# Transfer hoist for an electrophoretic coating line

**Who needs it and why**
- Coating plants must carry racks of metal parts from tank to tank without spoiling the next bath.
- They need a gantry hoist with its own 12 m of runway, built to order for one line at a time. We expect 40 a year.

**What it must do**
- Carry 200 kg of racks, hung evenly about the middle of a flight bar.
- Take racks up to 2,000 mm across the line, 250 mm along it and 800 mm below the bar.
- Serve 12 stations, 810 mm apart, and stop within 5 mm.
- Raise the racks at least 400 mm clear of the tank rims.
- Move a rack to the next tank within 35 s.
- Let no drips fall into tanks that it passes.
- Bar: 300 A of coating current, at most 20 mm of sag.

**What it must fit**
- Rails at 3,000 mm centres, tops 1,500 mm above the tank floor, in line with the next section. That section's hoist may come close and must be detected.
- Tank rims at 950 mm. Saddles 2,444 mm apart hold the bar's conductor with its middle at 1,015 mm.
- A bay 3,900 mm wide, with 3,600 mm of height above the tank floor.
- The line's control cabinet: 380 V three-phase, 2,430 W of motors, 24 V controls.
- Hoist and runway together: 1,350 kg at most.

**Surroundings**
- Wet, mildly corrosive air. Oil or grease in a bath ruins the coating.
- Motors and electrical boxes to IP54 or better.
- The seated bar is live; no current may reach the hoist.

**Who makes it**
- A small machine builder with general cutting, forming, machining, welding and painting, and outside suppliers for castings, forgings, mouldings, gears, plating and catalogue drives.

The designer's answer:

Heights count from the rail top unless stated.

**Loads from the brief**

- Hanging load: 200 kg of racks and about 65 kg of beam and flight bar, so 2.6 kN.
- The hoist's pieces add up to about 555 kg, so about 760 kg loaded.
- Worst stop: meeting the end buffers at 0.38 m/s and stopping in 30 mm gives 0.38² / (2 × 0.03) = 2.4 m/s².

**Design decisions**

1. **A portal on low rails.** Overhead rails would need posts about twice as tall, with twice the foot moment from the same side force. An arm from one rail would put 2.6 kN × 1.5 m = 3.9 kN m into one column. A portal shares the load between two columns and stays 3,214 mm above the floor at the lift motor.

2. **Straps for the lift.** A rigid mast with 1,400 mm of stroke above the 1,628 mm top beam would stand 4,528 mm above the floor, too high for the bay. Chain and wire rope want lubricant above open baths. Two polyester straps, 70 × 2 mm and rated 30 kN, run dry and carry 1.3 kN each.

3. **Straps close to the columns.** They hang 1,866 mm apart from spools beside the shaft bearings. Each bearing loads the top beam with 1,300 N × 193 mm = 251 N m. One central strap would give 2,600 × 2,436 / 4 = 1,583 N m. The top beam can then be a folded 4 mm channel that also houses the shaft.

4. **Lift drive.** The full spool winds at 51 mm radius, so the load asks 2,600 × 0.051 = 133 N m. The size 75 worm box is rated 230 N m, and its 1.5 kW motor reaches that at 40:1. The 35 mm shaft bends by 1,300 × 92 mm = 120 N m, or 34 MPa at a key seat. The gearbox is a third bearing on this shaft, so it is shimmed and bolted where the shaft puts it. The 20 N m brake gives 800 N m at the shaft, before losses.

5. **Guiding the beam inside the columns.** Straps alone would let the load swing along the line. Six acetal rollers at each end hold a 40 mm square guide inside a lipped channel column, away from splashes. In the buffer stop one end carries 265 × 2.4 / 2 = 318 N at hook height, 295 mm below the top roller row. With the outer rows 165 mm apart, the lowest row takes about 570 N.

6. **Steel carries, copper conducts.** On its saddles the bar sees 1,962 N × 2,444 / 4 = 1,199 N m. A 40 × 8 copper flat alone would bear 1,199,000 / 2,133 = 562 MPa. A stainless spine of 40 × 30 behind it takes about 86% of the moment, at 129 MPa. The copper bears 80 MPa, so annealed stock is unsuitable. Sag is about 17 mm seated and 12 mm lifted.

7. **Hooks that find the bar and insulate it.** Vee hooks centre a 30 mm lug on each upright. Polypropylene liners 5 mm thick, with end walls and plastic screws, keep the live bar off the steel.

8. **A drip tray that runs out under the rack.** Waiting for racks to drain costs time and still leaves drips. A fixed tray would block the descent. A 600 mm deep pan therefore moves 410 mm on rollers. When out, its opening reaches from about 210 mm ahead of the load line to 330 mm behind. Racks and pinions at both ends keep the 2,582 mm pan square. A spout empties it into a gutter along the runway.

9. **Travel limited by grip.** The 0.75 kW drive can give 1,500 N, but on wet rails at friction 0.2 the driven wheels pass only about 600 N empty and 750 N loaded. I set the ramp to 0.4 m/s²: 760 × 0.4 = 304 N, plus 2% rolling resistance, makes about 450 N. A light 2 N m brake keeps the stopping force near this limit; emergency stops on wet rails are to be tested. Both rear wheels are driven by one cross shaft; driving one side would load the side rollers with 450 × 1,500 / 1,380 = 490 N at each start.

10. **Runway.** Rail tubes 60 high and 80 wide, with a 6 mm running strip, span 1,150 mm between posts. A 2,200 N wheel at mid-span gives about 40 MPa. The tubes are set to gauge on the post caps before welding.

11. **Stations that suit each customer.** Steel flags clamp on two bars beside the runway, anywhere between the posts that hold these. Two switches overlap within 3 mm of the station; two more slow the approach 200 mm before it. A home vane gives the count its zero.

12. **Cables and safety.** Five cables hang in twelve festoon loops and end at one connector. Leads to the motors run inside the left column and under the deck. Stop button, lift overtravel, slack-strap switches and travel limit form a hard-wired chain. A photoelectric sensor watches for the next hoist.

**Making 40 a year**

- Carriages, columns, deck and top beam: mild steel, laser-cut, folded and painted, with jig drilling where holes must line up. Apart from the jigs these need no dedicated tooling, and bends replace many welds.
- Runway, lifting gear and pan: mostly stainless 304, from sawn tube and laser-cut plate, welded and passivated. Long pieces have their welds pickled with paste.
- Shafts, hubs, spools and housings: C45, turned or sawn from bar, with standard keys. Most are zinc-plated; the long lift shaft is left bare, and waxed once fitted.
- Rollers: turned acetal. Tyres: urethane cast on the hubs.
- Bought: gearmotors, bearings, flexible couplings, straps, buffers, festoon parts, switches and enclosures.

**Assembly and service**

1. Anchor the posts, weld the rails to gauge, then fit festoon track, flags and gutter.
2. At the works, weld the base and fit the travel drive, wheels and guard rail.
3. Close both columns over the lifting beam's rollers, land them on the carriages and bolt them.
4. Fit the tray tracks, roll in the tray, then add its stops and drive.
5. Build the lift shaft into the top beam, lower it between the column heads, shim and bolt it.
6. Fit the lift gearmotor, clamp the straps with the beam level, and add hangers and wiring.
7. Roll the hoist onto the rails, fit the end stops and the festoon's trolleys, lay in the flight bar and proof-load the hoist.

A driven wheel comes free when its axle is drawn out sideways. Strap clamp bolts are tightened again after the proof load, because webbing settles.

**Check against the brief**

- 200 kg: met by calculation for the lift drive, 133 of 230 N m, and the bar's spine, 129 MPa, or about 140 with the bar's own weight, of 190 MPa yield; the whole load path is to be proof-loaded.
- Rack size: met. The parked tray leaves 45 mm beside a rack. Over the tray an 800 mm rack has 35 mm, or about 20 mm after the sag of flight bar and lifting beam, which is tight.
- Twelve stations and 12 m of runway: met; 10 m of travel covers the 8,910 mm needed.
- Stop within 5 mm: to be tested; the switch window is 3 mm each way.
- 400 mm over the rims: met, about 510 mm after sag.
- 35 s: about 27 s with slow approaches; to be tested.
- Drips: met for the stated racks hanging still once the tray is out, as its opening reaches 212 mm ahead of the load line and a rack 125 mm; the PLC holds travel with a load until the tray's switch reports it out. Swing is still open: a start at 0.4 m/s² can move a rack's foot by 2 × 0.4 / 9.81 × 1,040 = 85 mm. That leaves at most 2 mm over the pan, with the tray at its full 410 mm, and is more than the 45 mm beside the parked tray. The travel ramps must be shaped to damp it, and then tried with full racks.
- Sag: met, 17 mm from the racks and about 18 mm with the bar's own weight, of 20 mm allowed. Current: 300 A / 176 mm² at the bolt holes = 1.7 A/mm²; contact heating to be tested.
- Rail and saddle positions: met, with rails at 3,000 mm centres and 1,500 mm high, saddle discs 2,444 mm apart and the seated conductor's middle at 1,015 mm.
- Next hoist detected: sensor fitted, to be tested.
- Bay: met, 3,466 of 3,900 mm wide and 3,214 of 3,600 mm high.
- Motor power: met, 1,500 + 750 + 180 = 2,430 W, at 380 V three-phase with 24 V controls.
- Mass: estimated 555 kg of hoist + 655 kg of runway = 1,210 kg, which leaves 140 kg under the limit of 1,350 kg. To be weighed.
- IP54: met by the IP55 motors. The boxes are IP65 as bought; with cable entries and controls fitted they are to be tested.
- No oil in the baths: to be tested. Two gearboxes and the greased pillow blocks stand over the tanks and depend on their seals. The lift shaft's wax could fall through the strap windows, so the shaft needs a dry finish, such as nickel plating, before release.
- Insulation: to be tested with wet liners.
- Wet, mildly corrosive air: not shown. Painted seams, zinc plating and the joint of copper and stainless in the bar need a corrosion test.

The deck is closed to people. It lies 1,650 mm above the tank floor, and at 340 mm deep it is too narrow to fence in, so it has no treads, and labels at both ends forbid stepping on it. The guard rail bars the way onto it from behind; at the deck's rear only and about 830 mm above it, the rail does not meet ISO 14122-3 as a fall barrier.

Safe access for service is still missed: with the hoist locked out, it needs a separate work platform with its own guard rails, before release. Hoist and runway leave only 3,900 - 3,466 = 434 mm of the bay's width, and tanks lie between the rails. So where the platform stands, how high it is and what can be reached from it have to be worked out with the buyer. The model has neither this platform nor the deck's labels.

design.py (build123d, millimetres) builds the pieces and their assembly, and ends with product, the parts list, where each made piece names the folder of its shop programs. Its other words: bodies: what moves as one, the first standing still; joins: how the copies of a body hold; joints: a tree, each at 0 in the pose drawn; stops: copies that meet at the end of a range; couples: gears, screws, belts and cables; followers: pushed along until they touch; cables: drawn only; order: each copy with the way it comes from, and how far; show: about six seconds of the product at work; stands: false if it is held, hung or bolted down; mounted: what a wall, door or bench holds; carries: the load of its use; yearly: how many are made in a year; spec: the ratings, loads, sizes and flows of such a product; drives: what moves each axis; tools: tool points with their payload. Part 1 of 5:

FILE: design.py
"""Portal transfer hoist of an electrophoretic coating line, on 12 m of its runway.

Three axes: travel along the rails, strap lift between the columns, and a drip tray that runs out under the load.
"""

import math
from collections import namedtuple

from build123d import *

# Heights count from the rail top, y from the middle of the columns. Tubes are (width, height, wall), those along y (height, width, wall).
RAIL_TOP = 1500  # above the floor under the walkway: a rack of 800 under a seated bar clears it by 195
PAYLOAD = 200  # kg
SIDES = (-1, 1)
LEFT, RIGHT, FRONT, BACK, UP, DOWN = (-1, 0, 0), (1, 0, 0), (0, -1, 0), (0, 1, 0), (0, 0, 1), (0, 0, -1)
STANDING = (Align.CENTER, Align.CENTER, Align.MIN)
CLEAR = {3: 3.2, 4: 4.5, 5: 5.5, 6: 6.6, 8: 9, 10: 11, 12: 13.5, 14: 15.5, 18: 18.5, 22: 22.5}  # clearance holes
HEXAGON = {5: (8, 3.5, 4.7), 6: (10, 4, 5.2), 8: (13, 5.3, 6.8), 10: (16, 6.4, 8.4), 12: (18, 7.5, 10.8),
           14: (21, 8.8, 12.8), 18: (24, 4, 4), 22: (27, 4, 4)}  # across flats, head, nut
KEYS = {19: (6, 6, 3.5, 2.8), 20: (6, 6, 3.5, 2.8), 22: (6, 6, 3.5, 2.8), 25: (8, 7, 4, 3.3),
        35: (10, 8, 5, 3.3)}  # DIN 6885: wide, high, in shaft, in hub
PITCH = {3: 0.5, 4: 0.7, 5: 0.8, 6: 1, 8: 1.25, 10: 1.5, 12: 1.75, 14: 2}
PAN_HEAD = {3: (5.6, 2.4), 4: (8, 3.1), 5: (9.5, 3.7)}
LEAD_IN, COUNTERSINK, SET_SCREW = 0.5, 13.5, 10
SHIM_T = 2  # shims are chosen at assembly, 0 to 4 thick
RING_SCREW, RING_SCREW_EDGE, RING_SEAT = 5, 4, 0.4  # of a bearing unit's inner ring; the seat is a share of its width

# Runway
RAIL_X, RAIL_LENGTH = 1500, 6000
RAIL_TUBE, STRIP = (60, 80, 2.5), (6, 80)  # a wheel of 2200 N between two posts gives 40 MPa
RAIL_UNDER = -STRIP[0] - RAIL_TUBE[0]
POST_TUBE, POST_PITCH = (60, 60, 3), 1150
POST_CAP, POST_CAP_X = (100, 190, 6), RAIL_X + 12  # the rails are set to gauge on the caps, within 2, and then welded
POST_TOP = RAIL_UNDER - POST_CAP[2]
POST_YS = [-610 + k * POST_PITCH for k in range(-3, 8)]
RAIL_YS = [POST_YS[5] + s * RAIL_LENGTH / 2 for s in SIDES]
FOOT_SIZE, FOOT_T, ANCHOR_PITCH = 150, 8, 110
STRINGER_TUBE, STRINGER_Z = (50, 100, 1.5), -390
GUTTER, GUTTER_X, GUTTER_LOW = (120, 55, 4), -1401, -355
GUTTER_OUTLET, GUTTER_OUTLET_Z = (32, 26, 60), 18  # to the line's drain
GUTTER_STRAP_W, GUTTER_STRAP_R = 30, 5
POST_LENGTH = RAIL_TOP + POST_TOP - FOOT_T
END_STOP_W, END_STOP_D, END_STOP_H, END_STOP_T, BUFFER_Z = 72, 60, 135, 5, 95
RAIL_BUFFER, TRAY_BUFFER = (80, 110, 12), (55, 45, 8)  # diameter, length, stud
TRAVEL = (-3600, 6400)
CAM_LENGTH, CAM_REACH, CAM_T, CAM_Z, CAM_H, CAM_RAMP = 400, 46, 4, -36, 62, (120, 30)

# Festoon and station flags
MAST_X, MAST_TUBE, MAST_TOP = -1800, (40, 40, 2), 1140
OUTRIGGER_LENGTH = -MAST_X + MAST_TUBE[0] / 2 - RAIL_X - POST_TUBE[0] / 2
BRACE_TUBE, BRACE_RUN = (30, 30, 2), 200
BRACE_LENGTH = BRACE_RUN * math.sqrt(2)
ARM_TUBE, ARM_LENGTH, SUPPLY_TUBE = (40, 40, 2), 250, (40, 40, 4)
FESTOON_X, C_TRACK = -1690, (32, 30, 1.5)
TROLLEY_Z = MAST_TOP - C_TRACK[0] + C_TRACK[2]  # the lips that the trolleys run on
LOOPS, LOOP_PITCH, LOOP_BOTTOM, TOW_Y = 12, 630, 525, 20
SADDLE_R, TOW_SADDLE_R, SADDLE_DROP, CLAMP_SCREW_Y = 30, 50, 26, 38
SADDLE_W, TROLLEY_BUFFER, PARKED_PITCH = 58, 15, 95  # a buffer reaches this far beyond its saddle
TOW_TUBE, TOW_LENGTH, TOW_TOP = (30, 30, 3), 265, 975
TOW_WINDOW = (34, 44)  # the arm floats in it, so that the track need not be true to the rails
FLAG_TUBE, FLAG_BAR_ZS = (20, 20, 1.5), (-14, 180)
FLAG_BAR_X = MAST_X + MAST_TUBE[0] / 2 + FLAG_TUBE[1] / 2
STATION_X, STATION_Y, STATION_PITCH = FLAG_BAR_X + FLAG_TUBE[1] / 2, 50, 810
STATION_YS = [STATION_Y + k * STATION_PITCH for k in range(-4, 8)]
STATION_PLATE, STATION_Z = (4, 80, 230), -30
FLAG_T, FLAG_REACH, FLAG_H, FLAG_ZS = 10, 40, 22, (12, 55, 98, 141)
STATION_STRAP, STATION_SCREW_ZS = (6, 25, STATION_PLATE[2]), (2, 164)
HOME_VANE, HOME_Y, HOME_Z = (58, 280, 35), STATION_Y + TRAVEL[0] + 120, -40

# Base frame
CARRIAGE_W, CARRIAGE_T, CARRIAGE_LOW, CARRIAGE_TOP = 90, 5, 15, 150
FRAME_FRONT, FRAME_BACK = -490, 770
FRAME_X = RAIL_X - CARRIAGE_W / 2  # where carriages, columns and deck meet
NOSE_T, NOSE_R, NOSE_Z, NOSE_REACH, NOSE_WING = 8, 10, 20, 85, 40
CROSS_TUBE, CROSS_LENGTH, CROSS_CAP_T = (60, 60, 3), 3070, 3
DECK_FRONT, DECK_LOW, DECK_T = 430, -20, 4
DECK_CABLE_YS = (466, 480, 494)  # tray motor, link to the control box, travel motor
DUCT_TUBE, DUCT_LENGTH, DUCT_X = (60, 60, 1.5), 1000, 750
DUCT_CABLE_Z = 104
BRACKET_T = 4
FOOT_FRONT, FOOT_LIP, FOOT_WING, SUPPORT_T, SUPPORT_R = -290, 35, 58, 6, 8

# Portal
COLUMN_W, COLUMN_BACK, COLUMN_LIP, COLUMN_T, COLUMN_LOW, COLUMN_TOP = 100, 125, 24, 4, -261, 1450
COLUMN_IN, COLUMN_WEB = FRAME_X - COLUMN_W, FRAME_X - COLUMN_T
COLUMN_BOLTS = [(s * 84, z) for s in SIDES for z in (36, 86)]
COLUMN_LEDGE, SOLE_T = (12, 220, 12), 6
HEAD_IN, HEAD_T = 1218, 4
FORK_W, HEAD_SHIM = 2 * (COLUMN_BACK - HEAD_T), ((1222, 1335), (1505, 1620))  # the shim's x and z
TOP_LOW, TOP_HIGH, TOP_W, TOP_T, TOP_FLANGE, TOP_LENGTH = 1495, 1628, FORK_W - 2 * SHIM_T, 4, 32, 2880
HAUNCH_RUN, HAUNCH_RISE = COLUMN_IN - HEAD_IN, TOP_LOW - COLUMN_TOP - 4
HAUNCH_ANGLE, HAUNCH_LENGTH = math.degrees(math.atan2(HAUNCH_RISE, HAUNCH_RUN)), 142
HEAD_BOLTS = [(x + 30 * k, z) for x, z in ((1239, 1605), (1257, 1527)) for k in range(3)]
LID_T, LID_LIP, LID_R, LID_LENGTH = 2, 20, 3, 2 * HEAD_IN - 6
LID_SCREW_XS, CAP_SCREW_XS, LID_SCREW_Y = (-1100, 0, 1100), (1400,), 101
TOP_SCREW_XS = (*LID_SCREW_XS, *(s * x for s in SIDES for x in CAP_SCREW_XS))
SHELF_LENGTH, SHELF_T, SHELF_TIP, SHELF_ROOT, SHELF_LAP = 212, 5, 42, 122, 20
SHELF_FRONT, SHELF_BACK = 2 * COLUMN_T - COLUMN_BACK, COLUMN_BACK + SHELF_T
CABLE_LOOP, CABLE_LOOP_T, CABLE_LOOP_ZS = (43, 100), 4, (780, 1080)
GROMMET_HOLE, SMALL_GROMMET_HOLE = 25, 12

# Gearmotors: NMRV worm box sizes, then the motor's diameter and length and the way its terminal box points.
Gear = namedtuple("Gear", "centres half back width bore face flange pcd screw tap ratio d length box_angle")
LIFT_GEAR = Gear(75, 86, 119, 120, 35, 112, 160, 115, 8, 14, 40, 160, 228, 180)
TRAVEL_GEAR = Gear(63, 72, 102, 112, 25, 100, 160, 95, 8, 14, 25, 158, 245, 250)
TRAY_GEAR = Gear(40, 50, 71, 78, 19, 70, 120, 75, 6, 8, 30, 125, 182, 180)
LIFT_GEAR_X, LIFT_FEET = -1576, [(x, y) for x in (-45, 45) for y in (-60, 60)]
LIFT_FOOT_T, LIFT_FOOT_HOLE = 10, 11.5
GEAR_PLATE_T = 6
TERMINAL_BOX_H, ENCODER_GLAND = 44, -19  # the encoder's gland, from the motor's

# Running gear
WHEEL_D, WHEEL_W, HUB_D = 130, 50, 110
AXLE_Z, IDLER_Y, DRIVE_Y = WHEEL_D / 2, -420, 614
AXLE_D, AXLE_LENGTH, SHAFT_PLAY = 25, 106, 0.04  # axles and shafts are ground under size
BEARING_D, BEARING_W, BEARING_RING_D, IDLER_BORE = 52, 15, 33.6, 46  # 6205
BEARING_SEAT = BEARING_D - 0.01  # K7
KEEPER_W, KEEPER_H, KEEPER_T, KEEPER_SEAT, KEEPER_PITCH, KEEPER_SCREW_Z = 54, 28, 5, 8.5, 32, 25
KEEPER_SLOT = KEEPER_T + 0.4
DRIVE_BEARING_W, DRIVE_RING_D = 18, 35.5  # 2205-2RS, which aligns itself
HOUSING_D, HOUSING_T, SPIGOT_D, SPIGOT_LENGTH, HOUSING_GRID = 96, 6, 64, 15, 58
HOUSING_BORE_DEPTH = DRIVE_BEARING_W + 0.5
SPACER_D, SPACER_BORE, IDLER_SPACER = 32, 25.2, 14.7
DRIVE_SPACER = (35, 25.4, 5)
WHEEL_STACK = WHEEL_W / 2 + DRIVE_SPACER[2] + DRIVE_BEARING_W  # from the wheel's middle to a bearing's far face
STUB_LENGTH, HALF_SHAFT_X, HALF_SHAFT_LENGTH = 218, 111, 1249
Sleeve = namedtuple("Sleeve", "d bore length screws")
COUPLING_X, TRAVEL_COUPLING = 64, Sleeve(48, AXLE_D, 92, (22, 70))
WHEEL_KEY, STUB_KEY, AXLE_KEY = 45, 200, 32
WHEEL_AXLE_X, WHEEL_AXLE_LENGTH, WHEEL_AXLE_D, WHEEL_AXLE_END = 1380, 178, AXLE_D - 0.02, (22, 50)
AXLE_THREADS, AXLE_PITCH, AXLE_NUT = (18, 11), 1.5, (38, AXLE_D, 7)  # inner and outer length of M25 x 1.5; KM5
AXLE_COUPLING_X, AXLE_COUPLING = 1415, Sleeve(65, WHEEL_AXLE_END[0], 90, (17, 73))  # x of its outer face
SPIDER = (50, 18)
ROLLER_D, ROLLER_LENGTH, ROLLER_BORE = 44, 29.5, 12.2
ROLLER_FLANGE_D, ROLLER_FLANGE, ROLLER_PLAY = 58, 5.5, 0.25
PIN_D, PIN_LENGTH, PIN_HOLE = 12, 30, 10.2  # ISO 7379 shoulder screws
SIDE_PLAY, SIDE_SETTING, JACK_SCREW = 2, 4, (5, 20)  # each roller is set to its play in a slot, this far either way
SIDE_ROLLER_X, SIDE_ROLLER_OUT = RAIL_X - STRIP[1] / 2 - ROLLER_D / 2 - SIDE_PLAY, 60
SLEEVE_NECK, SLEEVE_JOURNAL, SIDE_BOLT, SLEEVE_BORE = (20, 22.5), (16, 21.5), (10, 70), 10.5  # diameter, length
SIDE_ROLLER_BORE, SIDE_RECESS = SLEEVE_JOURNAL[0] + 0.2, (26, 8.5)
WASHER, WIDE_WASHER = (20, 10.5, 2), (30, 10.5, 2.5)  # M10: ISO 7089, ISO 7093

# Lift
# The bar seats at -1280, the hooks are clear of its lugs at -1318, and the bottom switch stops them 17 lower
LIFT, LIFT_SEAT, LIFT_BOTTOM = (-1350, 50), -1280, -1335
SHAFT_SLOT = 40
Pillow = namedtuple("Pillow", "height length pitch width foot ring_d")
LIFT_RING, TRAY_RING = (35, 47, 43), (20, 29, 31)
LIFT_PILLOW = Pillow(47.6, 110, 80, 48, 40, LIFT_RING[1])  # UCPA207
TRAY_PILLOW = Pillow(33.3, 127, 95, 38, 15, TRAY_RING[1])  # UCP204
STRAP_X, STRAP_W, STRAP_T, STRAP_TURNS, STRAP_CORDS = 933, 70, 2, 8, 20
CORE_D, COIL_D, SPOOL_D, SPOOL_GAP, SPOOL_FLANGE, SPOOL_HUB = 70, 104, 110, 74, 5, (60, 28)
SPOOL_SCREW_AT = SPOOL_GAP / 2 + SPOOL_FLANGE + 17
LIFT_Y, LIFT_Z = COIL_D / 2 - STRAP_T, TOP_LOW + TOP_T + LIFT_PILLOW.height
SHELF_Z = LIFT_Z - LIFT_GEAR.half - SHIM_T
# The gearbox is the shaft's third bearing, 550 from the next; it is shimmed and bolted where the shaft puts it.
LIFT_SHAFT_ENDS, LIFT_BEARING_XS, SPOOL_KEY, GEAR_KEY = (-1630, 1060), (-1025, 1025), 70, 100
LIFT_COUPLING_X, LIFT_COUPLING = -1160, Sleeve(58, LIFT_GEAR.bore, 110, (28, 82))
ANCHOR_FLAT, ANCHOR_BAR, ANCHOR_SCREWS = 27.5, (18, 5, 68), (-20, 20)
STRAP_WINDOW, STRAP_WINDOW_Y = 110, 26
BEAM_TUBE, BEAM_Z = (40, 70, 3), 1262
BEAM_TOP, BEAM_UNDER = BEAM_Z + BEAM_TUBE[1] / 2, BEAM_Z - BEAM_TUBE[1] / 2
GUIDE_TUBE, GUIDE_LOW, GUIDE_LENGTH = (40, 40, 2), -254, 1665
NUT_BAR, GUIDE_PLAY = (8, 20), 1
GUIDE_SCREW_ZS = [GUIDE_LOW + 50 + 400 * k for k in range(5)]
END_PLATE_X, END_PLATE_W, END_PLATE_T = COLUMN_WEB - GUIDE_TUBE[0] - 7, 136, 6  # x of the plate's outer face
BEAM_LENGTH = 2 * (END_PLATE_X - END_PLATE_T)
ROLLER_YS = [s * (GUIDE_TUBE[1] + ROLLER_D + GUIDE_PLAY) / 2 for s in SIDES]
ROLLER_ZS = (1145, 1205, 1310)
END_PLATE_ZS = (ROLLER_ZS[0] - 20, ROLLER_ZS[-1] + 20)
STOP_LUG, STOP_SHOE, LIFT_BUFFER = (40, 2 * (COLUMN_BACK - COLUMN_T), 16), (36, 120, 6), (40, 30, 8)
LIFT_BUFFER_X = END_PLATE_X - LIFT_BUFFER[0] / 2
LIFT_BUFFER_ZS = [z + end + s * (STOP_SHOE[2] + LIFT_BUFFER[1]) for z, end, s in zip(END_PLATE_ZS, LIFT, SIDES)]
SHOE_TUBE, SHOE_LENGTH, STRAP_END_H = (40, 40, 5), 92, 183
SHOE_SLOT, SHOE_SLOT_R, SHOE_SCREW, SHOE_SCREW_X = (76, 22), 4, (5, 25), 39
STRAP_PIN_D, STRAP_PIN_HOLE = 24, 6.6
STRAP_PIN_Z = SHOE_TUBE[1] - SHOE_TUBE[2] - STRAP_PIN_D / 2
CLAMP_BAR, CLAMP_R, CLAMP_Z, CLAMP_PITCH = (100, 22, 20), 2, 59, 80
CLAMP_BOLT = (8, 55)
STRIKER, STRIKER_X = (40, 172, 8), -1320
STRIKER_PAD, STRIKER_PAD_Y = (40, 20, 26.5), 157
HANGER_X, HANGER_TUBE, HANGER_LOW, HANGER_MITRE = 1256, (38, 38, 3), 976, 55
HANGER_PLATE, HANGER_PLATE_X, HANGER_BOLT_GRID = (84, 90, 8), 1245, (60, 62)
HANGER_LENGTH = BEAM_UNDER - HANGER_PLATE[2] - HANGER_LOW
HOOK_LENGTH, HOOK_WING, HOOK_T, HOOK_PLATE_T = 84, 47, 5, 6  # a wing reaches this far beyond the lug's seat
LINER_T, LINER_R, LINER_SCREW_AT, LINER_END_TOP = 5, 6, 28, 32

# Flight bar. A steel spine behind the copper carries the racks, as a beam on two pins 2220 apart. With 200 kg at its
# middle, 1089 N m, the spine bears 117 MPa and the copper 71; hung on the rack bolts, 94 and 57 through their holes.
LUG_D, LUG_WALL, LUG_LENGTH, LUG_Z = 30, 5, 126, 1015
BAR_FACE_Y = 2 - LUG_D / 2  # the uprights' back, on which lie the lug's flat, the tie and the copper
UPRIGHT_X, UPRIGHT, UPRIGHT_TOP, TIE_Z = 1110, (40, 10), 1035, 926
TIE_TUBE, TIE_LENGTH = (30, 35, 2), 2 * UPRIGHT_X + UPRIGHT[0]
TIE_CLAMP, TIE_BOLT_ZS = (UPRIGHT[0], 76, 8), (-25, 25)
COPPER, COPPER_Z, COPPER_EYE_X = (2550, 8, 40), 795, 1263
SPINE = (2490, 30, COPPER[2])
SPINE_Y = BAR_FACE_Y + COPPER[1] + SPINE[1] / 2
CONTACT_X, CONTACT_D, CONTACT_T, RACK_BOLT_X, BAR_BOLT_ZS = 1222, 44, 6, 445, (-10, 10)
BAR_BOLTS = [(s * x, under_head, z) for s in SIDES  # x, what lies between head and copper, z
             for x, under_head, zs in ((UPRIGHT_X, UPRIGHT[1], BAR_BOLT_ZS), (CONTACT_X, CONTACT_T, (0,))) for z in zs]
RACK_BOLTS = [(s * RACK_BOLT_X, z) for s in SIDES for z in BAR_BOLT_ZS]

# Drip tray
TRAY = (-410, 0)
TRAY_FRONT, TRAY_DEPTH, TRAY_RIM, TRAY_H = 170, 600, -60, 40
TRAY_T, TRAY_FLANGE, TRAY_R = 1.5, 28, 8
TRAY_Y = TRAY_FRONT + TRAY_DEPTH / 2
TRACK_X, TRACK, TRACK_TOP = 1317, 30, -140  # square bar
TRACK_SEAT, TRACK_SCREW_YS = TRACK_TOP - TRACK - SHIM_T, (-262, 790)  # the shims set the pinions' mesh
CHEEK_X, CHEEK_T, CHEEK_H, CHEEK_EAR = 1295, 4, 72, 40  # the cheek's outer face
PAN_LENGTH = 2 * (CHEEK_X - CHEEK_T)
TRAY_WHEEL_YS, TRAY_WHEEL_Z = (-245, 245), TRACK_TOP + ROLLER_D / 2
TRAY_STOP_YS = (TRAY_FRONT + TRAY[0] - TRAY_BUFFER[1], TRAY_FRONT + TRAY_DEPTH + TRAY_BUFFER[1])
TRAY_STOP_H, TRAY_BUFFER_UP, TRAY_STOP_TAP, TRAY_STOP_DRILL = 85, 62, 20, (6.8, 26)
TRAY_POST_YS = [y + s * TRACK / 2 for y, s in zip(TRAY_STOP_YS, SIDES)]
TRACK_HANGER_W, TRACK_HANGER_TOP = 40, 100
MODULE, PINION_TEETH, RACK, RACK_X, BACKLASH = 3, 24, 20, 1165, 0.2
PRESSURE_ANGLE, RACK_GAPS = 20, range(-13, 47)  # the teeth run on past the stroke, for the buffers' give
PINION_HUB, RACK_SCREW_Y = (40, 22), TRAY_DEPTH / 2 - 9
PINION_SCREW_AT = RACK / 2 + 13
PITCH_R = MODULE * PINION_TEETH / 2
TRAY_SHAFT_D, TRAY_SHAFT_Y, TRAY_SHAFT_Z = TRAY_RING[0], 320, TRAY_RIM + RACK - MODULE + PITCH_R
TRAY_STUB_LENGTH, TRAY_SHAFT_X, TRAY_SHAFT_LENGTH, TRAY_KEY, TRAY_STUB_KEY = 152, 78, 1100, 25, 140
TRAY_COUPLING_X, TRAY_COUPLING = 47, Sleeve(52, TRAY_GEAR.bore, 60, (14, 46))
TRAY_BEARING_XS = (-1100, -175, 175, 1100)
ANGLE, ANGLE_GAUGE, BEARING_ARM_LENGTH = (40, 40, 4), 23, 178
DRAIN_AT, DRAIN_D, DRAIN_WALL, DRAIN_R, DRAIN_LEGS = (-1250, 660), 18, 2, 27, (132, 122, 58)  # it ends over the gutter
DRAIN_BOSS = (44, DRAIN_D + 0.1, 8)

# Guard rail
GUARD_Y, GUARD_TOP, GUARD_MID, GUARD_PITCH, GUARD_D, GUARD_R = 735, 965, 270, 467, 25, 60
GUARD_WALL, INFILL_WALL = 4, 2
GUARD_FOOT, GUARD_BOLT_GRID = (90, 54, 8), (64, 30)
NOTCH_SHORT = 5  # a notched tube ends this far from the other's axis
GUARD_LOW = CARRIAGE_TOP + GUARD_FOOT[2]
GUARD_FOOT_XS = [k * GUARD_PITCH for k in (-3, -1, 1, 3)]
GUARD_POST = (GUARD_TOP - GUARD_LOW, [GUARD_TOP - GUARD_LOW], GUARD_WALL)  # span, notches, wall
GUARD_BALUSTER = (GUARD_TOP - GUARD_MID, [0, GUARD_TOP - GUARD_MID], INFILL_WALL)
KNEE_RAIL = (2 * GUARD_PITCH, [0, 2 * GUARD_PITCH], INFILL_WALL)

# Electrics
BOX_SIZE, BOX_Z, BOX_WALL, DOOR_H = (200, 250, 100), 391, 1.5, 16
BOX_SCREW_GRID, DOOR_SCREW_GRID, POWER_PORT, SIGNAL_PORT = (130, 222), (180, 230), (80, 32), (80, 68)
DIN_Y, DIN_PITCH, BOARD_X, BOARD_Y, BOSS_H = -45, 164, -14, 62, 10
BOARD, BOARD_HOLES = (150, 76, 1.6), [(x, y) for x in (-70, 0, 70) for y in (-33, 33)]
SOCKETS = [(x, y) for y in (-24, 0) for x in range(-50, 51, 20)]
FEED_SOCKET = (-30, 25)
POWER_D, SIGNAL_D, EARTH_D = 10, 5, 4
EARTH_AT, RUNWAY_EARTH_Z, LOCK_WASHER = (-40, 8), 500, (11, 6.4, 0.7)
POWER_WAYS = (-3.5, 6.5)  # across the port: the lift motor's cable and its encoder's
SIGNAL_WAYS = [(7 * math.cos(k * math.pi / 3), 7 * math.sin(k * math.pi / 3)) for k in range(6)]
FESTOON_ENTRIES = [(45, 21 + 12 * k) for k in range(5)]  # across the box, and out from its back
POWER_ENTRIES = [(-10, 52), (-28, 38), (-46, 24)]  # travel motor, link, tray motor
ENCODER_ENTRIES, LIMIT_ENTRY = [(x - 10, z) for x, z in POWER_ENTRIES[::2]], (20, 58)
SIGNAL_ENTRIES = [(x, 78) for x in range(56, -57, -16)]
CONTROLS = {"Mode selector": (0, 77), "Joystick": (0, -4), "Stop button": (0, -62)}
LAMP_X, LAMP_Z, LAMP_D, LAMP_BASE, LAMP_TIER = 1493, 1249, 36, 80, 43
SWITCH_NOSE, SWITCH_TAIL = 18, 36  # a proximity switch before and behind its bracket's back
LIFT_SWITCH, LIFT_SWITCH_Y, LIFT_SWITCH_SCREWS, LIFT_FLAG_Z = (30, 30, 42), -90, (-21, 21), 1290
LIFT_SWITCH_FOOT, LIFT_EAR = 4, (-40, 14)  # the ear's edges, from the flag's height
LIFT_SWITCH_ZS = [LIFT_FLAG_Z + LIFT_EAR[0] + LIFT_BOTTOM, LIFT_FLAG_Z + LIFT_SEAT / 2, LIFT_FLAG_Z]
STATION_SWITCH_X = STATION_X + FLAG_REACH + 5 + SWITCH_NOSE
# Along the line, a switch for each tooth: the first two are on together within 3 of a station, the others slow the approach.
STATION_SWITCHES = [*zip((-5, 5, -200, 200), FLAG_ZS), (0, HOME_Z)]
TAB_W, TAB_HOLE, TAB_H = 40, 28, 48
TRAY_SWITCH_X, TRAY_SWITCH_Z = -1262, TRAY_RIM + 5 + SWITCH_NOSE
TRAY_SWITCH_YS = (TRAY_FRONT + 10, TRAY_FRONT + TRAY_DEPTH + TRAY[0] - 10)
LIFT_LIMIT, TRAVEL_LIMIT = (-1382, 1391), (-468, 70)  # the levers' pivots
LEVER_LENGTH, LEVER_DROPS = 71, (40, 60)  # degrees below level; a switch trips after 20
LIMIT_SCREWS = [(-9, 20), (9, 46)]
# Slack-strap switches. A taut strap holds each sprung lever forward of plumb; it follows the emptying spool by 20 degrees,
# and its contacts open after 35
SLACK_X, SLACK_Z, SLACK_LEVER, SLACK_ROLLER = 850, 1514, 30, 40
SLACK_LEAN, SLACK_SWING = 22, 55
SLACK_BRACKET, SLACK_FOOT_SCREWS = (44, 36, 76), [(-35, -9), (-35, 9)]
HOIST_EYE = (-RAIL_X - 15, 740)  # sees the next hoist
BAR_EYE_Y, BAR_EYE_TILT, BAR_EYE_KNEE, BAR_EYE_LAP = 6, 25, 8, 20  # looks down at a seated bar's end
CONNECTOR, CONNECTOR_Z, CONNECTOR_SCREWS = (58, 120, 70), 620, (-70, 70)
LIMIT_T, LIMIT_H = 30, 58
TERMINALS, MODULE_H = (40, 3.5, 78), 55  # count, pitch, length: double-deck blocks for 1.5 mm2
DIN_SCREWS = [(s * DIN_PITCH / 2, DIN_Y) for s in SIDES]
BOARD_SCREWS = [(BOARD_X + x, BOARD_Y + y) for x, y in BOARD_HOLES]

# Cable ports
LIMIT_PORT, SLACK_PORT, LAMP_PORT_Y = (-1425, 1425), (-1424, -96), 85
RISER_Y, RISER_DEPTH, SIGNAL_RISER_Y, RISER_DEPTHS = 110.5, 36, 116, (17, 11, 17, 23, 29, 23)
MOTOR_PORT, SHELF_PORT_X, LAMP_PORT_Z = (-76, 1400), -1644, LAMP_Z - 45
SKIRT_PORT_XS = (-1340, -210, -1385, 1385)  # in and out for the tray motor, in and out for the link
TRAVEL_GLAND_R, TRAVEL_GLAND_ANGLE = (TRAVEL_GEAR.d + TERMINAL_BOX_H) / 2, math.radians(TRAVEL_GEAR.box_angle - 180)
DECK_PORTS = [(-1425, DECK_CABLE_YS[2]),
              (105, DRIVE_Y - TRAVEL_GEAR.centres + TRAVEL_GLAND_R * math.sin(TRAVEL_GLAND_ANGLE))]

# Shafts: diameter, ends, key seats (middle, length); a seat about an end runs out there
LIFT_STUB = (LIFT_GEAR.bore, (LIFT_SHAFT_ENDS[0], LIFT_COUPLING_X - 1),
             [(LIFT_GEAR_X, GEAR_KEY), (LIFT_COUPLING_X, GEAR_KEY)])
LIFT_SHAFT = (LIFT_GEAR.bore, (LIFT_COUPLING_X + 1, LIFT_SHAFT_ENDS[1]),
              [(LIFT_COUPLING_X, GEAR_KEY), (-STRAP_X, SPOOL_KEY), (STRAP_X, SPOOL_KEY)])
TRAVEL_STUB = (AXLE_D, (-STUB_LENGTH / 2, STUB_LENGTH / 2), [(0, STUB_KEY)])
TRAVEL_SHAFT = (AXLE_D, (0, HALF_SHAFT_LENGTH), [(0, 2 * WHEEL_KEY), (HALF_SHAFT_LENGTH - 19, AXLE_KEY)])
WHEEL_AXLE_SEATS = [(WHEEL_AXLE_END[0], 0, 2 * AXLE_KEY), (AXLE_D, RAIL_X - WHEEL_AXLE_X, WHEEL_KEY)]  # with their diameters
TRAY_STUB = (TRAY_GEAR.bore, (-TRAY_STUB_LENGTH / 2, TRAY_STUB_LENGTH / 2), [(0, TRAY_STUB_KEY)])
TRAY_SHAFT = (TRAY_SHAFT_D, (0, TRAY_SHAFT_LENGTH), [(16, TRAY_KEY), (RACK_X - TRAY_SHAFT_X - 8, TRAY_KEY)])


# ---------------------------------------------------------------- sections and features
def tube(width, height, wall):
    """Section of a rectangular tube."""
    with BuildSketch() as section:
        RectangleRounded(width, height, 2 * wall)
        RectangleRounded(width - 2 * wall, height - 2 * wall, wall, mode=Mode.SUBTRACT)
    return section.sketch


def ring(outside, bore):
    with BuildSketch() as section:
        Circle(outside / 2)
        Circle(bore / 2, mode=Mode.SUBTRACT)
    return section.sketch


def outline(*corners):
    """A polygon through corners that run counter-clockwise."""
    with BuildSketch() as section:
        Polygon(*corners, align=None)
    return section.sketch


def folded(corners, t, radius=None):
    """Section of a bent sheet: the corners trace one face, and the metal lies to their left."""
    radius = radius or t
    face = [Vector(c) for c in corners]
    ways = [(b - a).normalized() for a, b in zip(face, face[1:])]
    normals = [Vector(-w.Y, w.X) for w in (ways[0], *ways, ways[-1])]
    other = [p + (a + b) * (t / (1 + a.dot(b))) for p, a, b in zip(face, normals, normals[1:])]
    with BuildSketch() as section:
        Polygon(*face, *other[::-1], align=None)
        for p, q, a, b in zip(face[1:], other[1:], ways, ways[1:]):
            outside, inside = (p, q) if a.cross(b).Z > 0 else (q, p)
            fillet(section.vertices().sort_by_distance(outside)[0], radius + t)
            fillet(section.vertices().sort_by_distance(inside)[0], radius)
    return section.sketch


def keyed_bore(d):
    """A hub's bore with its DIN 6885 keyway, which points along the sketch's x."""
    wide, _, _, deep = KEYS[d]
    with BuildSketch() as section:
        Circle(d / 2)
        Rectangle(d / 2 + deep, wide, align=(Align.MIN, Align.CENTER))
    return section.sketch


def grid(across, along):
    return [(i * across / 2, j * along / 2) for i in SIDES for j in SIDES]


def bolt_circle(gear):
    return grid(gear.pcd / math.sqrt(2), gear.pcd / math.sqrt(2))


def holes(mouths, way, d, depth):
    """Holes in the piece that is being built."""
    with Locations(*[Plane(mouth, z_dir=way) for mouth in mouths]):
        Cylinder(d / 2, depth, align=STANDING, mode=Mode.SUBTRACT)


def bosses(feet, way, d, height):
    """Round bosses on the piece that is being built."""
    with Locations(*[Plane(foot, z_dir=way) for foot in feet]):
        Cylinder(d / 2, height, align=STANDING)


def block(xs, ys, zs, mode=Mode.ADD):
    """A block between two values on each axis, on the piece that is being built."""
    with Locations((min(xs), min(ys), min(zs))):
        Box(*(abs(b - a) for a, b in (xs, ys, zs)), align=Align.MIN, mode=mode)


def sawn(section, plane, length):
    """A length of tube about its middle."""
    with BuildPart() as piece:
        extrude(plane * tube(*section), length / 2, both=True)
    return piece.part


def plate(size, places=(), d=0):
    """A rectangular plate on z = 0, with holes."""
    with BuildPart() as piece:
        Box(*size, align=STANDING)
        if places:
            holes([(x, y, 0) for x, y in places], UP, d, size[2])
    return piece.part


def bush(outside, bore, length, edge=0):
    with BuildPart() as piece:
        extrude(ring(outside, bore), length)
        if edge:
            chamfer(piece.edges().filter_by(GeomType.CIRCLE), edge)
    return piece.part


# ---------------------------------------------------------------- runway
def make_rail():
    return sawn(RAIL_TUBE, Plane.ZX, RAIL_LENGTH)


def make_running_strip():
    return plate((STRIP[1], RAIL_LENGTH, STRIP[0]))


def make_rail_post():
    return sawn(POST_TUBE, Plane.XY, POST_LENGTH)


def make_post_cap():
    return plate(POST_CAP)


def make_stringer():
    return sawn(STRINGER_TUBE, Plane.ZX, RAIL_LENGTH)


def gutter_corners():
    """(z, x) of the gutter's section."""
    half, high, wall = GUTTER[0] / 2, *GUTTER[1:]
    return [(0, -half), (high, -half), (high, wall - half), (wall, wall - half),
            (wall, half - wall), (high, half - wall), (high, half), (0, half)]


def make_gutter():
    """Takes what the drip tray's spout lets out, all along the line."""
    with BuildPart() as gutter:
        extrude(Plane.ZX * outline(*gutter_corners()), RAIL_LENGTH / 2, both=True)
    return gutter.part


def make_gutter_end():
    return plate(GUTTER, [(0, GUTTER_OUTLET_Z - GUTTER[1] / 2)], GUTTER_OUTLET[1])


def make_gutter_outlet():
    return bush(*GUTTER_OUTLET)


def make_gutter_bracket():
    """The gutter lies loose in it, free to grow with the heat."""
    half, high = GUTTER[0] / 2 + GUTTER_STRAP_R, GUTTER[1]
    with BuildPart() as bracket:
        section = folded([(half, high), (half, 0), (-half, 0), (-half, high)], BRACKET_T, GUTTER_STRAP_R)
        extrude(Plane.XZ * section, GUTTER_STRAP_W / 2, both=True)
    return bracket.part


def make_floor_plate():
    """Four anchor holes, and a drain under the post."""
    return plate((FOOT_SIZE, FOOT_SIZE, FOOT_T), [*grid(ANCHOR_PITCH, ANCHOR_PITCH), (0, 0)], CLEAR[12])


def make_outrigger():
    return sawn(MAST_TUBE, Plane.YZ, OUTRIGGER_LENGTH)


def make_brace():
    half, side = BRACE_LENGTH / 2, BRACE_TUBE[0] / 2
    with BuildPart() as brace:
        extrude(Plane.YZ * tube(*BRACE_TUBE), half + side, both=True)
        mitres = outline((-half - 2 * side, -2 * side), (half + 2 * side, -2 * side), (0, half))
        extrude(mitres, 2 * side, both=True, mode=Mode.INTERSECT)
    return brace.part


def make_festoon_post():
    return sawn(MAST_TUBE, Plane.XY, MAST_TOP - POST_TOP)


def make_supply_post():
    with BuildPart() as post:
        extrude(tube(*SUPPLY_TUBE), (MAST_TOP - POST_TOP) / 2, both=True)
        middle = CONNECTOR_Z - (MAST_TOP + POST_TOP) / 2
        holes([(0, SUPPLY_TUBE[1] / 2, middle + z) for z in CONNECTOR_SCREWS], FRONT, 4, SUPPLY_TUBE[2])
        holes([(0, SUPPLY_TUBE[1] / 2, middle + RUNWAY_EARTH_Z - CONNECTOR_Z)], FRONT, CLEAR[6], SUPPLY_TUBE[1])
    return post.part


def make_festoon_arm():
    return sawn(ARM_TUBE, Plane.YZ, ARM_LENGTH)


def make_flag_bar():
    return sawn(FLAG_TUBE, Plane.ZX, RAIL_LENGTH)


def station_clamp(size, d):
    with BuildPart() as piece:
        Box(*size, align=STANDING)
        holes([(-size[0] / 2, 0, z - STATION_Z) for z in STATION_SCREW_ZS], RIGHT, d, size[0])
    return piece.part


def make_station_plate():
    """Slides along the flag bars to suit its tank, and is clamped there by the strap behind them."""
    return station_clamp(STATION_PLATE, CLEAR[6])


def make_station_strap():
    return station_clamp(STATION_STRAP, 6)


def make_home_vane():
    """Lies only at the line's front end: its edge is the zero of the travel."""
    reach, length, high = HOME_VANE
    with BuildPart() as vane:
        extrude(Plane.XZ * folded([(0, -high), (0, 0), (-reach, 0)], BRACKET_T, 5), length / 2, both=True)
    return vane.part


def make_station_flag():
    """A comb of four targets for the station switches."""
    with BuildPart() as flag:
        across = (-FLAG_T / 2, FLAG_T / 2)
        block((-14, STATION_PLATE[0]), across, (FLAG_ZS[0] - FLAG_H / 2, FLAG_ZS[-1] + FLAG_H / 2))
        for z in FLAG_ZS:
            block((0, FLAG_REACH), across, (z - FLAG_H / 2, z + FLAG_H / 2))
    return flag.part


def make_end_stop():
    half = END_STOP_W / 2
    with BuildPart() as stop:
        extrude(folded([(half, -END_STOP_D), (half, 0), (-half, 0), (-half, -END_STOP_D)], END_STOP_T, 7), END_STOP_H)
        holes([(0, 0, BUFFER_Z)], FRONT, CLEAR[12], END_STOP_T)
    return stop.part


def make_limit_cam():
    half, (run, drop) = CAM_LENGTH / 2, CAM_RAMP
    with BuildPart() as cam:
        extrude(Plane.XZ * folded([(0, 0), (CAM_REACH, 0), (CAM_REACH, CAM_H)], CAM_T, 5), half, both=True)
        ramps = outline((-half, 0), (half, 0), (half, CAM_H - drop), (half - run, CAM_H),
                        (run - half, CAM_H), (-half, CAM_H - drop))
        extrude(Plane.YZ * ramps, CAM_REACH, mode=Mode.INTERSECT)
    return cam.part


def make_buffer(d, length, stud):
    with BuildPart() as buffer:
        Cylinder(d / 2, length, align=STANDING)
        fillet(buffer.edges().sort_by(Axis.Z)[-1], d / 8)
        bosses([(0, 0, 0)], DOWN, stud, 2 * stud)
    return buffer.part


def make_festoon_track():
    with BuildPart() as track:
        extrude(Plane.ZX * tube(*C_TRACK), RAIL_LENGTH / 2, both=True)
        block((-5, 5), (-RAIL_LENGTH, RAIL_LENGTH), (-C_TRACK[0], 0), Mode.SUBTRACT)
    return track.part


def make_trolley(radius=SADDLE_R):
    """Runs on z = 0 inside the C track; the cables lie over the saddle, between its cheeks."""
    centre, wheel, half = -SADDLE_DROP - radius, C_TRACK[0] - 2 * C_TRACK[2] - 0.4, SADDLE_W / 2 + 3
    with BuildPart() as trolley:
        bosses([(-12, y, wheel / 2) for y in (-16, 16)], RIGHT, wheel, 24)
        block((-6, 6), [s * (radius + TROLLEY_BUFFER) for s in SIDES], (8, 20))  # buffers, which meet before the cables do
        block((-4.7, 4.7), (-22, 22), (-10, 16))
        block((-half, half), (-12, 12), (-12, -8))
        for s in SIDES:
            block((s * SADDLE_W / 2, s * half), (-12, 12), (centre, -8))
        bosses([(-half, 0, centre)], RIGHT, 2 * radius, 2 * half)
        holes([(-half, 0, centre)], RIGHT, 2 * radius - 20, 2 * half)
    return trolley.part


def make_tow_trolley():
    with BuildPart() as trolley:
        add(make_trolley(TOW_SADDLE_R))
        with BuildSketch(Plane.YZ):
            with Locations((0, TOW_TOP - TOW_TUBE[1] / 2 - TROLLEY_Z)):
                RectangleRounded(TOW_WINDOW[0] + 18, TOW_WINDOW[1] + 18, 5)
                Rectangle(*TOW_WINDOW, mode=Mode.SUBTRACT)
        extrude(amount=4, both=True)
    return trolley.part


def make_end_clamp():
    """A saddle that a set screw jams against the track's roof."""
    with BuildPart() as clamp:
        add(make_trolley())
        block((-12, 12), (-CLAMP_SCREW_Y, CLAMP_SCREW_Y + 10), (0, 28))
        holes([(0, CLAMP_SCREW_Y, 0)], UP, 8, 28)
    return clamp.part


# ---------------------------------------------------------------- welded frame
def axle_holes(x):
    """What both walls of an end carriage have in line; x is the wall's left face."""
    holes([(x, IDLER_Y, AXLE_Z)], RIGHT, AXLE_D, CARRIAGE_T)
    holes([(x, DRIVE_Y, AXLE_Z)], RIGHT, SPIGOT_D + 0.3, CARRIAGE_T)
    holes([(x, DRIVE_Y + y, AXLE_Z + z) for y, z in grid(HOUSING_GRID, HOUSING_GRID)], RIGHT, 5, CARRIAGE_T)


def make_end_carriage():
    """Top and outer wall of the channel that holds the wheels; it is too deep to fold in one."""
    half = CARRIAGE_W / 2
    with BuildPart() as carriage:
        section = folded([(half - CARRIAGE_T, CARRIAGE_TOP), (-half, CARRIAGE_TOP), (-half, CARRIAGE_LOW)], CARRIAGE_T)
        extrude(Plane.XZ.offset(-FRAME_BACK) * section, FRAME_BACK - FRAME_FRONT)
        axle_holes(-half)
        holes([(-half, IDLER_Y + s * KEEPER_PITCH / 2, AXLE_Z + KEEPER_SCREW_Z) for s in SIDES], RIGHT, 5, CARRIAGE_T)
    return carriage.part


def make_carriage_web():
    """The channel's inner wall, which takes the column and the deck; it is welded with a mandrel in both housing bores."""
    half = CARRIAGE_T / 2
    with BuildPart() as web:
        block((-half, half), (FRAME_FRONT, FRAME_BACK), (CARRIAGE_LOW, CARRIAGE_TOP))
        axle_holes(-half)
        holes([(-half, y, z) for y, z in COLUMN_BOLTS], RIGHT, CLEAR[12], CARRIAGE_T)
    return web.part


def make_left_carriage():
    with BuildPart() as carriage:
        add(make_end_carriage())
        mouths = [(-CARRIAGE_W / 2, TRAVEL_LIMIT[0] - u, TRAVEL_LIMIT[1] + v) for u, v in LIMIT_SCREWS]
        holes(mouths, RIGHT, 4, CARRIAGE_T)
    return carriage.part


def make_right_carriage():
    return mirror(make_end_carriage(), Plane.YZ)


def make_left_nose():
    """Closes the carriage's end; its foot carries the side roller in a slot, with a jack screw behind it."""
    half = CARRIAGE_W / 2
    with BuildPart() as nose:
        section = folded([(-NOSE_REACH, NOSE_Z), (0, NOSE_Z), (0, CARRIAGE_TOP)], NOSE_T, NOSE_R)
        extrude(Plane.YZ * section, half, both=True)
        block((half, half + NOSE_WING), (-NOSE_REACH, -32), (NOSE_Z, NOSE_Z + NOSE_T))
        fillet(nose.edges().filter_by(Axis.Y).group_by(Axis.Z)[-1], 2 * CARRIAGE_T)
        with BuildSketch(Plane.XY.offset(NOSE_Z)):
            with Locations((RAIL_X - SIDE_ROLLER_X, -SIDE_ROLLER_OUT)):
                RectangleRounded(CLEAR[10] + 2 * SIDE_SETTING, CLEAR[10], 2)
        extrude(amount=NOSE_T, mode=Mode.SUBTRACT)
        holes([(half + NOSE_WING, -SIDE_ROLLER_OUT, NOSE_Z + NOSE_T / 2)], LEFT, *JACK_SCREW)
    return nose.part


def make_right_nose():
    return mirror(make_left_nose(), Plane.YZ)


def make_crossbeam():
    return sawn(CROSS_TUBE, Plane.YZ, CROSS_LENGTH)


def make_crossbeam_cap():
    with BuildPart() as cap:
        with BuildSketch():
            RectangleRounded(CROSS_TUBE[0] - 2, CROSS_TUBE[1] - 2, 5)
        extrude(amount=CROSS_CAP_T)
        holes([(0, -22, 0)], UP, 5, CROSS_CAP_T)  # vent
    return cap.part


def make_deck():
    """The rear girder: a channel that hides the travel drive. It is closed to people."""
    gear, under = TRAVEL_GEAR, CARRIAGE_TOP - DECK_T
    with BuildPart() as deck:
        section = folded([(FRAME_BACK, DECK_LOW), (FRAME_BACK, CARRIAGE_TOP),
                          (DECK_FRONT, CARRIAGE_TOP), (DECK_FRONT, DECK_LOW)], DECK_T)
        extrude(Plane.YZ * section, FRAME_X, both=True)
        with BuildSketch(Plane.XY.offset(under)):
            with Locations((0, DRIVE_Y + (gear.half - gear.back) / 2)):
                RectangleRounded(gear.width + 2, gear.half + gear.back + 8, 4)
        extrude(amount=DECK_T, mode=Mode.SUBTRACT)
        holes([(x, y, under) for x, y in DECK_PORTS], UP, GROMMET_HOLE, DECK_T)
        holes([(x, DECK_FRONT, DUCT_CABLE_Z) for x in SKIRT_PORT_XS], BACK, GROMMET_HOLE, DECK_T)
        holes([(x + u, GUARD_Y + v, under) for x in GUARD_FOOT_XS for u, v in grid(*GUARD_BOLT_GRID)], UP, 10, DECK_T)
    return deck.part


def make_cable_duct():
    return sawn(DUCT_TUBE, Plane.YZ, DUCT_LENGTH)


def gear_plate(gear, reach):
    """Takes a worm box by its side face; its edge at y = reach is welded to the deck."""
    half = gear.half - 4
    with BuildPart() as piece:
        block((-half, half), (-half, reach), (0, GEAR_PLATE_T))
        fillet(piece.edges().filter_by(Axis.Z).group_by(Axis.Y)[0], 12)
        holes([(0, 0, 0)], UP, gear.bore + 20, GEAR_PLATE_T)
        holes([(x, y, 0) for x, y in bolt_circle(gear)], UP, gear.screw + 1.5, GEAR_PLATE_T)
    return piece.part


def make_travel_gear_plate():
    return gear_plate(TRAVEL_GEAR, CARRIAGE_TOP - DECK_T - AXLE_Z)


def make_tray_gear_plate():
    return gear_plate(TRAY_GEAR, DECK_FRONT - TRAY_SHAFT_Y)

def column(side):
    """A lipped channel that opens toward the load; x = 0 is its outer face."""
    inner, inward, lip = -COLUMN_W, (-side, 0, 0), COLUMN_BACK - COLUMN_LIP
    with BuildPart() as piece:
        section = folded([(inner, -lip), (inner, -COLUMN_BACK), (0, -COLUMN_BACK),
                          (0, COLUMN_BACK), (inner, COLUMN_BACK), (inner, lip)], COLUMN_T)
        extrude(Plane((0, 0, COLUMN_LOW), x_dir=(side, 0, 0), z_dir=UP) * section, COLUMN_TOP - COLUMN_LOW)
        holes([(0, 0, z) for z in GUIDE_SCREW_ZS], inward, 7.5, COLUMN_T)
        holes([(0, y, z) for y, z in COLUMN_BOLTS], inward, CLEAR[12], COLUMN_T)
        holes([(0, y, BOX_Z + z) for y, z in grid(*BOX_SCREW_GRID)], inward, CLEAR[6], COLUMN_T)
        holes([(0, side * EARTH_AT[0], BOX_Z + EARTH_AT[1])], inward, CLEAR[6], COLUMN_T)
        holes([(0, side * y, BOX_Z + z) for y, z in (POWER_PORT, SIGNAL_PORT)], inward, GROMMET_HOLE, COLUMN_T)
        if side < 0:
            mouths = [(LIFT_LIMIT[0] + FRAME_X - u, COLUMN_BACK, LIFT_LIMIT[1] + v) for u, v in LIMIT_SCREWS]
            holes(mouths, FRONT, 4, COLUMN_T)
            holes([(0, LIFT_SWITCH_Y, z + v) for z in LIFT_SWITCH_ZS for v in LIFT_SWITCH_SCREWS], inward, 4, COLUMN_T)
            holes([(LIMIT_PORT[0] + FRAME_X, COLUMN_BACK, LIMIT_PORT[1])], FRONT, SMALL_GROMMET_HOLE, COLUMN_T)
            holes([(0, *MOTOR_PORT)], inward, GROMMET_HOLE, COLUMN_T)
        else:
            holes([(0, LAMP_PORT_Y, LAMP_PORT_Z)], inward, SMALL_GROMMET_HOLE, COLUMN_T)
    return piece.part


def make_left_column():
    return column(-1)


def make_right_column():
    return column(1)


def make_column_sole():
    with BuildPart() as sole:
        with BuildSketch():
            RectangleRounded(COLUMN_W - 2, 2 * COLUMN_BACK - 2, 7)
            with Locations((0, 80)):
                Circle(6, mode=Mode.SUBTRACT)  # drain
        extrude(amount=-SOLE_T)
        holes([(LIFT_BUFFER_X - FRAME_X + COLUMN_W / 2, 0, 0)], DOWN, CLEAR[8], SOLE_T)
    return sole.part


def make_column_ledge():
    """Welded on in a jig; it lands on the carriage's top, and so sets the column's height and stands it square."""
    return plate(COLUMN_LEDGE)


def make_cable_loop():
    """Keeps the cables in the column's corner, out of the guide plate's way; each end widens to a foot for its weld."""
    wall, (deep, near), wide = COLUMN_BACK - COLUMN_T, CABLE_LOOP, CABLE_LOOP_T
    with BuildPart() as loop:
        extrude(outline((-COLUMN_T, near - 4 * wide), (-COLUMN_T, near), (-deep, near), (-deep, wall),
                        (-deep - 4 * wide, wall), (-deep - wide, wall - 2 * wide), (-deep - wide, near - wide),
                        (-COLUMN_T - 2 * wide, near - wide)), CABLE_LOOP_T)
    return loop.part


def trim_cheek():
    """The slope and the bolt holes of a column head's cheek."""
    slope = outline((HEAD_IN - FRAME_X, 0), (-COLUMN_W, 0), (HEAD_IN - FRAME_X, HAUNCH_RISE))
    extrude(Plane.XZ * slope, COLUMN_BACK, both=True, mode=Mode.SUBTRACT)
    holes([(x - FRAME_X, -COLUMN_BACK, z - COLUMN_TOP) for x, z in HEAD_BOLTS], BACK, CLEAR[10], 2 * COLUMN_BACK)


def make_right_head():
    """Front cheek and back of the fork on the column's top that takes the top beam."""
    with BuildPart() as head:
        section = folded([(HEAD_IN - FRAME_X, -COLUMN_BACK), (0, -COLUMN_BACK), (0, COLUMN_BACK - HEAD_T)], HEAD_T)
        extrude(section, TOP_HIGH - COLUMN_TOP)
        trim_cheek()
    return head.part


def make_left_head():
    """The lift shaft drops into the slot in its back."""
    blank = mirror(make_right_head(), Plane.YZ)
    with BuildPart() as head:
        add(blank)
        with BuildSketch(Plane.YZ):
            with Locations((LIFT_Y, TOP_HIGH - COLUMN_TOP)):
                SlotCenterToCenter(2 * (TOP_HIGH - LIFT_Z), SHAFT_SLOT, rotation=90)
        extrude(amount=HEAD_T, mode=Mode.SUBTRACT)
    return head.part


def make_head_cheek():
    with BuildPart() as cheek:
        block((HEAD_IN - FRAME_X, -HEAD_T / 2), (-HEAD_T / 2, HEAD_T / 2), (0, TOP_HIGH - COLUMN_TOP))
        trim_cheek()
    return cheek.part


def make_head_shim():
    """Fills the room between top beam and cheek before the bolts are drawn up."""
    xs, zs = HEAD_SHIM
    with BuildPart() as shim:
        block([x - FRAME_X for x in xs], (-SHIM_T / 2, SHIM_T / 2), [z - COLUMN_TOP for z in zs])
        holes([(x - FRAME_X, -SHIM_T / 2, z - COLUMN_TOP) for x, z in HEAD_BOLTS], BACK, 13, SHIM_T)
    return shim.part


def make_haunch():
    with BuildPart() as haunch:
        block((-HAUNCH_LENGTH, 0), (-FORK_W / 2, FORK_W / 2), (0, HEAD_T))
    return haunch.part


def make_motor_shelf():
    """Its rear gusset laps onto the column's back."""
    with BuildPart() as shelf:
        corners = [(SHELF_BACK, -SHELF_ROOT), (SHELF_BACK, 0), (SHELF_FRONT, 0), (SHELF_FRONT, -SHELF_ROOT)]
        extrude(Plane.YZ * folded(corners, SHELF_T), -SHELF_LENGTH)
        block((0, SHELF_LAP), (COLUMN_BACK, SHELF_BACK), (-SHELF_ROOT, -SHELF_LAP))
        gusset = outline((-SHELF_LENGTH, -SHELF_TIP), (-SHELF_LENGTH, -SHELF_ROOT), (-34, -SHELF_ROOT))
        extrude(Plane.XZ * gusset, SHELF_BACK, both=True, mode=Mode.SUBTRACT)
        holes([(LIFT_GEAR_X + FRAME_X + x, LIFT_Y + y, 0) for x, y in LIFT_FEET], DOWN, 12, SHELF_T)
        holes([(SHELF_PORT_X + FRAME_X, MOTOR_PORT[0], 0)], DOWN, GROMMET_HOLE, SHELF_T)
    return shelf.part


def make_gearbox_shim():
    return plate((110, 144, SHIM_T), LIFT_FEET, 12)


def make_tow_arm():
    with BuildPart() as arm:
        extrude(Plane.YZ * tube(*TOW_TUBE), -TOW_LENGTH)
    return arm.part


def make_right_foot_bracket():
    """Reaches forward from the column's foot; its wing carries the tray track."""
    with BuildPart() as bracket:
        section = folded([(-COLUMN_BACK, 0), (FOOT_FRONT, 0), (FOOT_FRONT, -FOOT_LIP)], SUPPORT_T, SUPPORT_R)
        extrude(Plane.YZ.offset(-FOOT_WING) * section, FOOT_WING + COLUMN_W - 8)
        block((-FOOT_WING, 8), (FOOT_FRONT + 45, 0), (-FOOT_LIP, 0), Mode.SUBTRACT)
        holes([(TRACK_X - COLUMN_IN, TRACK_SCREW_YS[0], 0)], DOWN, 10, SUPPORT_T)
    return bracket.part


def make_left_foot_bracket():
    return mirror(make_right_foot_bracket(), Plane.YZ)


def make_track_hanger():
    reach = COLUMN_IN - TRACK_X
    with BuildPart() as hanger:
        section = folded([(-TRACK / 2, 0), (reach, 0), (reach, TRACK_HANGER_TOP - TRACK_SEAT)], SUPPORT_T, SUPPORT_R)
        extrude(Plane.XZ * section, TRACK_HANGER_W / 2, both=True)
        holes([(0, 0, 0)], UP, 10, SUPPORT_T)
    return hanger.part


def make_bearing_arm():
    wide, high, t = ANGLE
    with BuildPart() as arm:
        extrude(Plane.XZ * outline((0, 0), (wide, 0), (wide, t), (t, t), (t, high), (0, high)), BEARING_ARM_LENGTH)
        holes([(ANGLE_GAUGE, TRAY_SHAFT_Y - DECK_FRONT + s * TRAY_PILLOW.pitch / 2, 0) for s in SIDES], UP, CLEAR[10], t)
    return arm.part


def make_stop_lug():
    """Bridges the column from wall to wall; the upper buffer hangs from it."""
    return plate(STOP_LUG, [(0, 0)], LIFT_BUFFER[2])


def tab(length, hole_at, d):
    with BuildPart() as piece:
        block((-TAB_W / 2, TAB_W / 2), (-hole_at, length - hole_at), (-BRACKET_T, 0))
        fillet(piece.edges().filter_by(Axis.Z).group_by(Axis.Y)[-1], 8)
        holes([(0, 0, 0)], DOWN, d, BRACKET_T)
    return piece.part


def make_switch_tab():
    return tab(TAB_H, TAB_HOLE, CLEAR[18])


def make_lamp_tab():
    return tab(LAMP_X - FRAME_X + 18, LAMP_X - FRAME_X, CLEAR[12])


def make_station_bracket():
    reach, margin = -STATION_SWITCH_X - RAIL_X - CARRIAGE_W / 2, TAB_W / 2
    half, low = max(y for y, _ in STATION_SWITCHES) + TAB_W, FLAG_ZS[1] - margin
    with BuildPart() as bracket:
        section = folded([(reach, half), (-BRACKET_T, half), (-BRACKET_T, -half), (reach, -half)], BRACKET_T)
        extrude(Plane.XY.offset(low) * section, FLAG_ZS[-1] + margin - low)
        block((-BRACKET_T, 0), (-margin - 5, margin + 5), (HOME_Z - margin, low))
        holes([(0, y, z) for y, z in STATION_SWITCHES], LEFT, CLEAR[18], BRACKET_T)
    return bracket.part


def on_eye_bracket(along):
    """(x, z) of a point on the slanted leg of the bar sensor's bracket."""
    tilt = math.radians(BAR_EYE_TILT)
    return BAR_EYE_KNEE + along * math.cos(tilt), along * math.sin(tilt)


def bar_eye_place():
    x, z = on_eye_bracket(TAB_HOLE)
    return Location((x, 0, z), (0, -BAR_EYE_TILT, 0))


def make_eye_bracket():
    with BuildPart() as bracket:
        section = folded([on_eye_bracket(TAB_H), on_eye_bracket(0), (-BAR_EYE_LAP, 0)], BRACKET_T)
        extrude(Plane.XZ * section, TAB_W / 2, both=True)
        with Locations(bar_eye_place()):
            Hole(CLEAR[18] / 2, BRACKET_T)
    return bracket.part


def make_tray_switch_bracket():
    with BuildPart() as bracket:
        section = folded([(TRAY_SWITCH_YS[0] - 20, -BRACKET_T), (DECK_FRONT, -BRACKET_T), (DECK_FRONT, 70)], BRACKET_T)
        extrude(Plane.YZ * section, TAB_W / 2, both=True)
        holes([(0, y, 0) for y in TRAY_SWITCH_YS], DOWN, CLEAR[18], BRACKET_T)
    return bracket.part


def make_tray_switch_rib():
    tip, root = TRAY_SWITCH_YS[0] - 10, DECK_FRONT - BRACKET_T
    with BuildPart() as rib:
        extrude(Plane.YZ * outline((tip, 0), (root - 10, 0), (root, 10), (root, 66), (tip, 8)), BRACKET_T)
    return rib.part


# ---------------------------------------------------------------- top beam
def make_top_beam():
    half, height = TOP_W / 2, TOP_HIGH - TOP_LOW
    with BuildPart() as beam:
        section = folded([(TOP_FLANGE - half, height), (-half, height), (-half, 0),
                          (half, 0), (half, height), (half - TOP_FLANGE, height)], TOP_T)
        extrude(Plane.YZ * section, TOP_LENGTH / 2, both=True)
        with BuildSketch():
            with Locations(*[(s * STRAP_X, STRAP_WINDOW_Y) for s in SIDES]):
                RectangleRounded(STRAP_WINDOW, STRAP_WINDOW, 6)
        extrude(amount=TOP_T, mode=Mode.SUBTRACT)
        holes([(s * x, -half, z - TOP_LOW) for s in SIDES for x, z in HEAD_BOLTS], BACK, 12, TOP_W)
        holes([(x, LIFT_Y + s * LIFT_PILLOW.pitch / 2, 0) for x in LIFT_BEARING_XS for s in SIDES], UP, CLEAR[14], TOP_T)
        holes([(x, s * LID_SCREW_Y, height) for x in TOP_SCREW_XS for s in SIDES], DOWN, 4, TOP_T)
        holes([(s * (SLACK_X + x), y, 0) for s in SIDES for x, y in SLACK_FOOT_SCREWS], UP, 4, TOP_T)
        holes([(*SLACK_PORT, 0)], UP, SMALL_GROMMET_HOLE, TOP_T)
    return beam.part
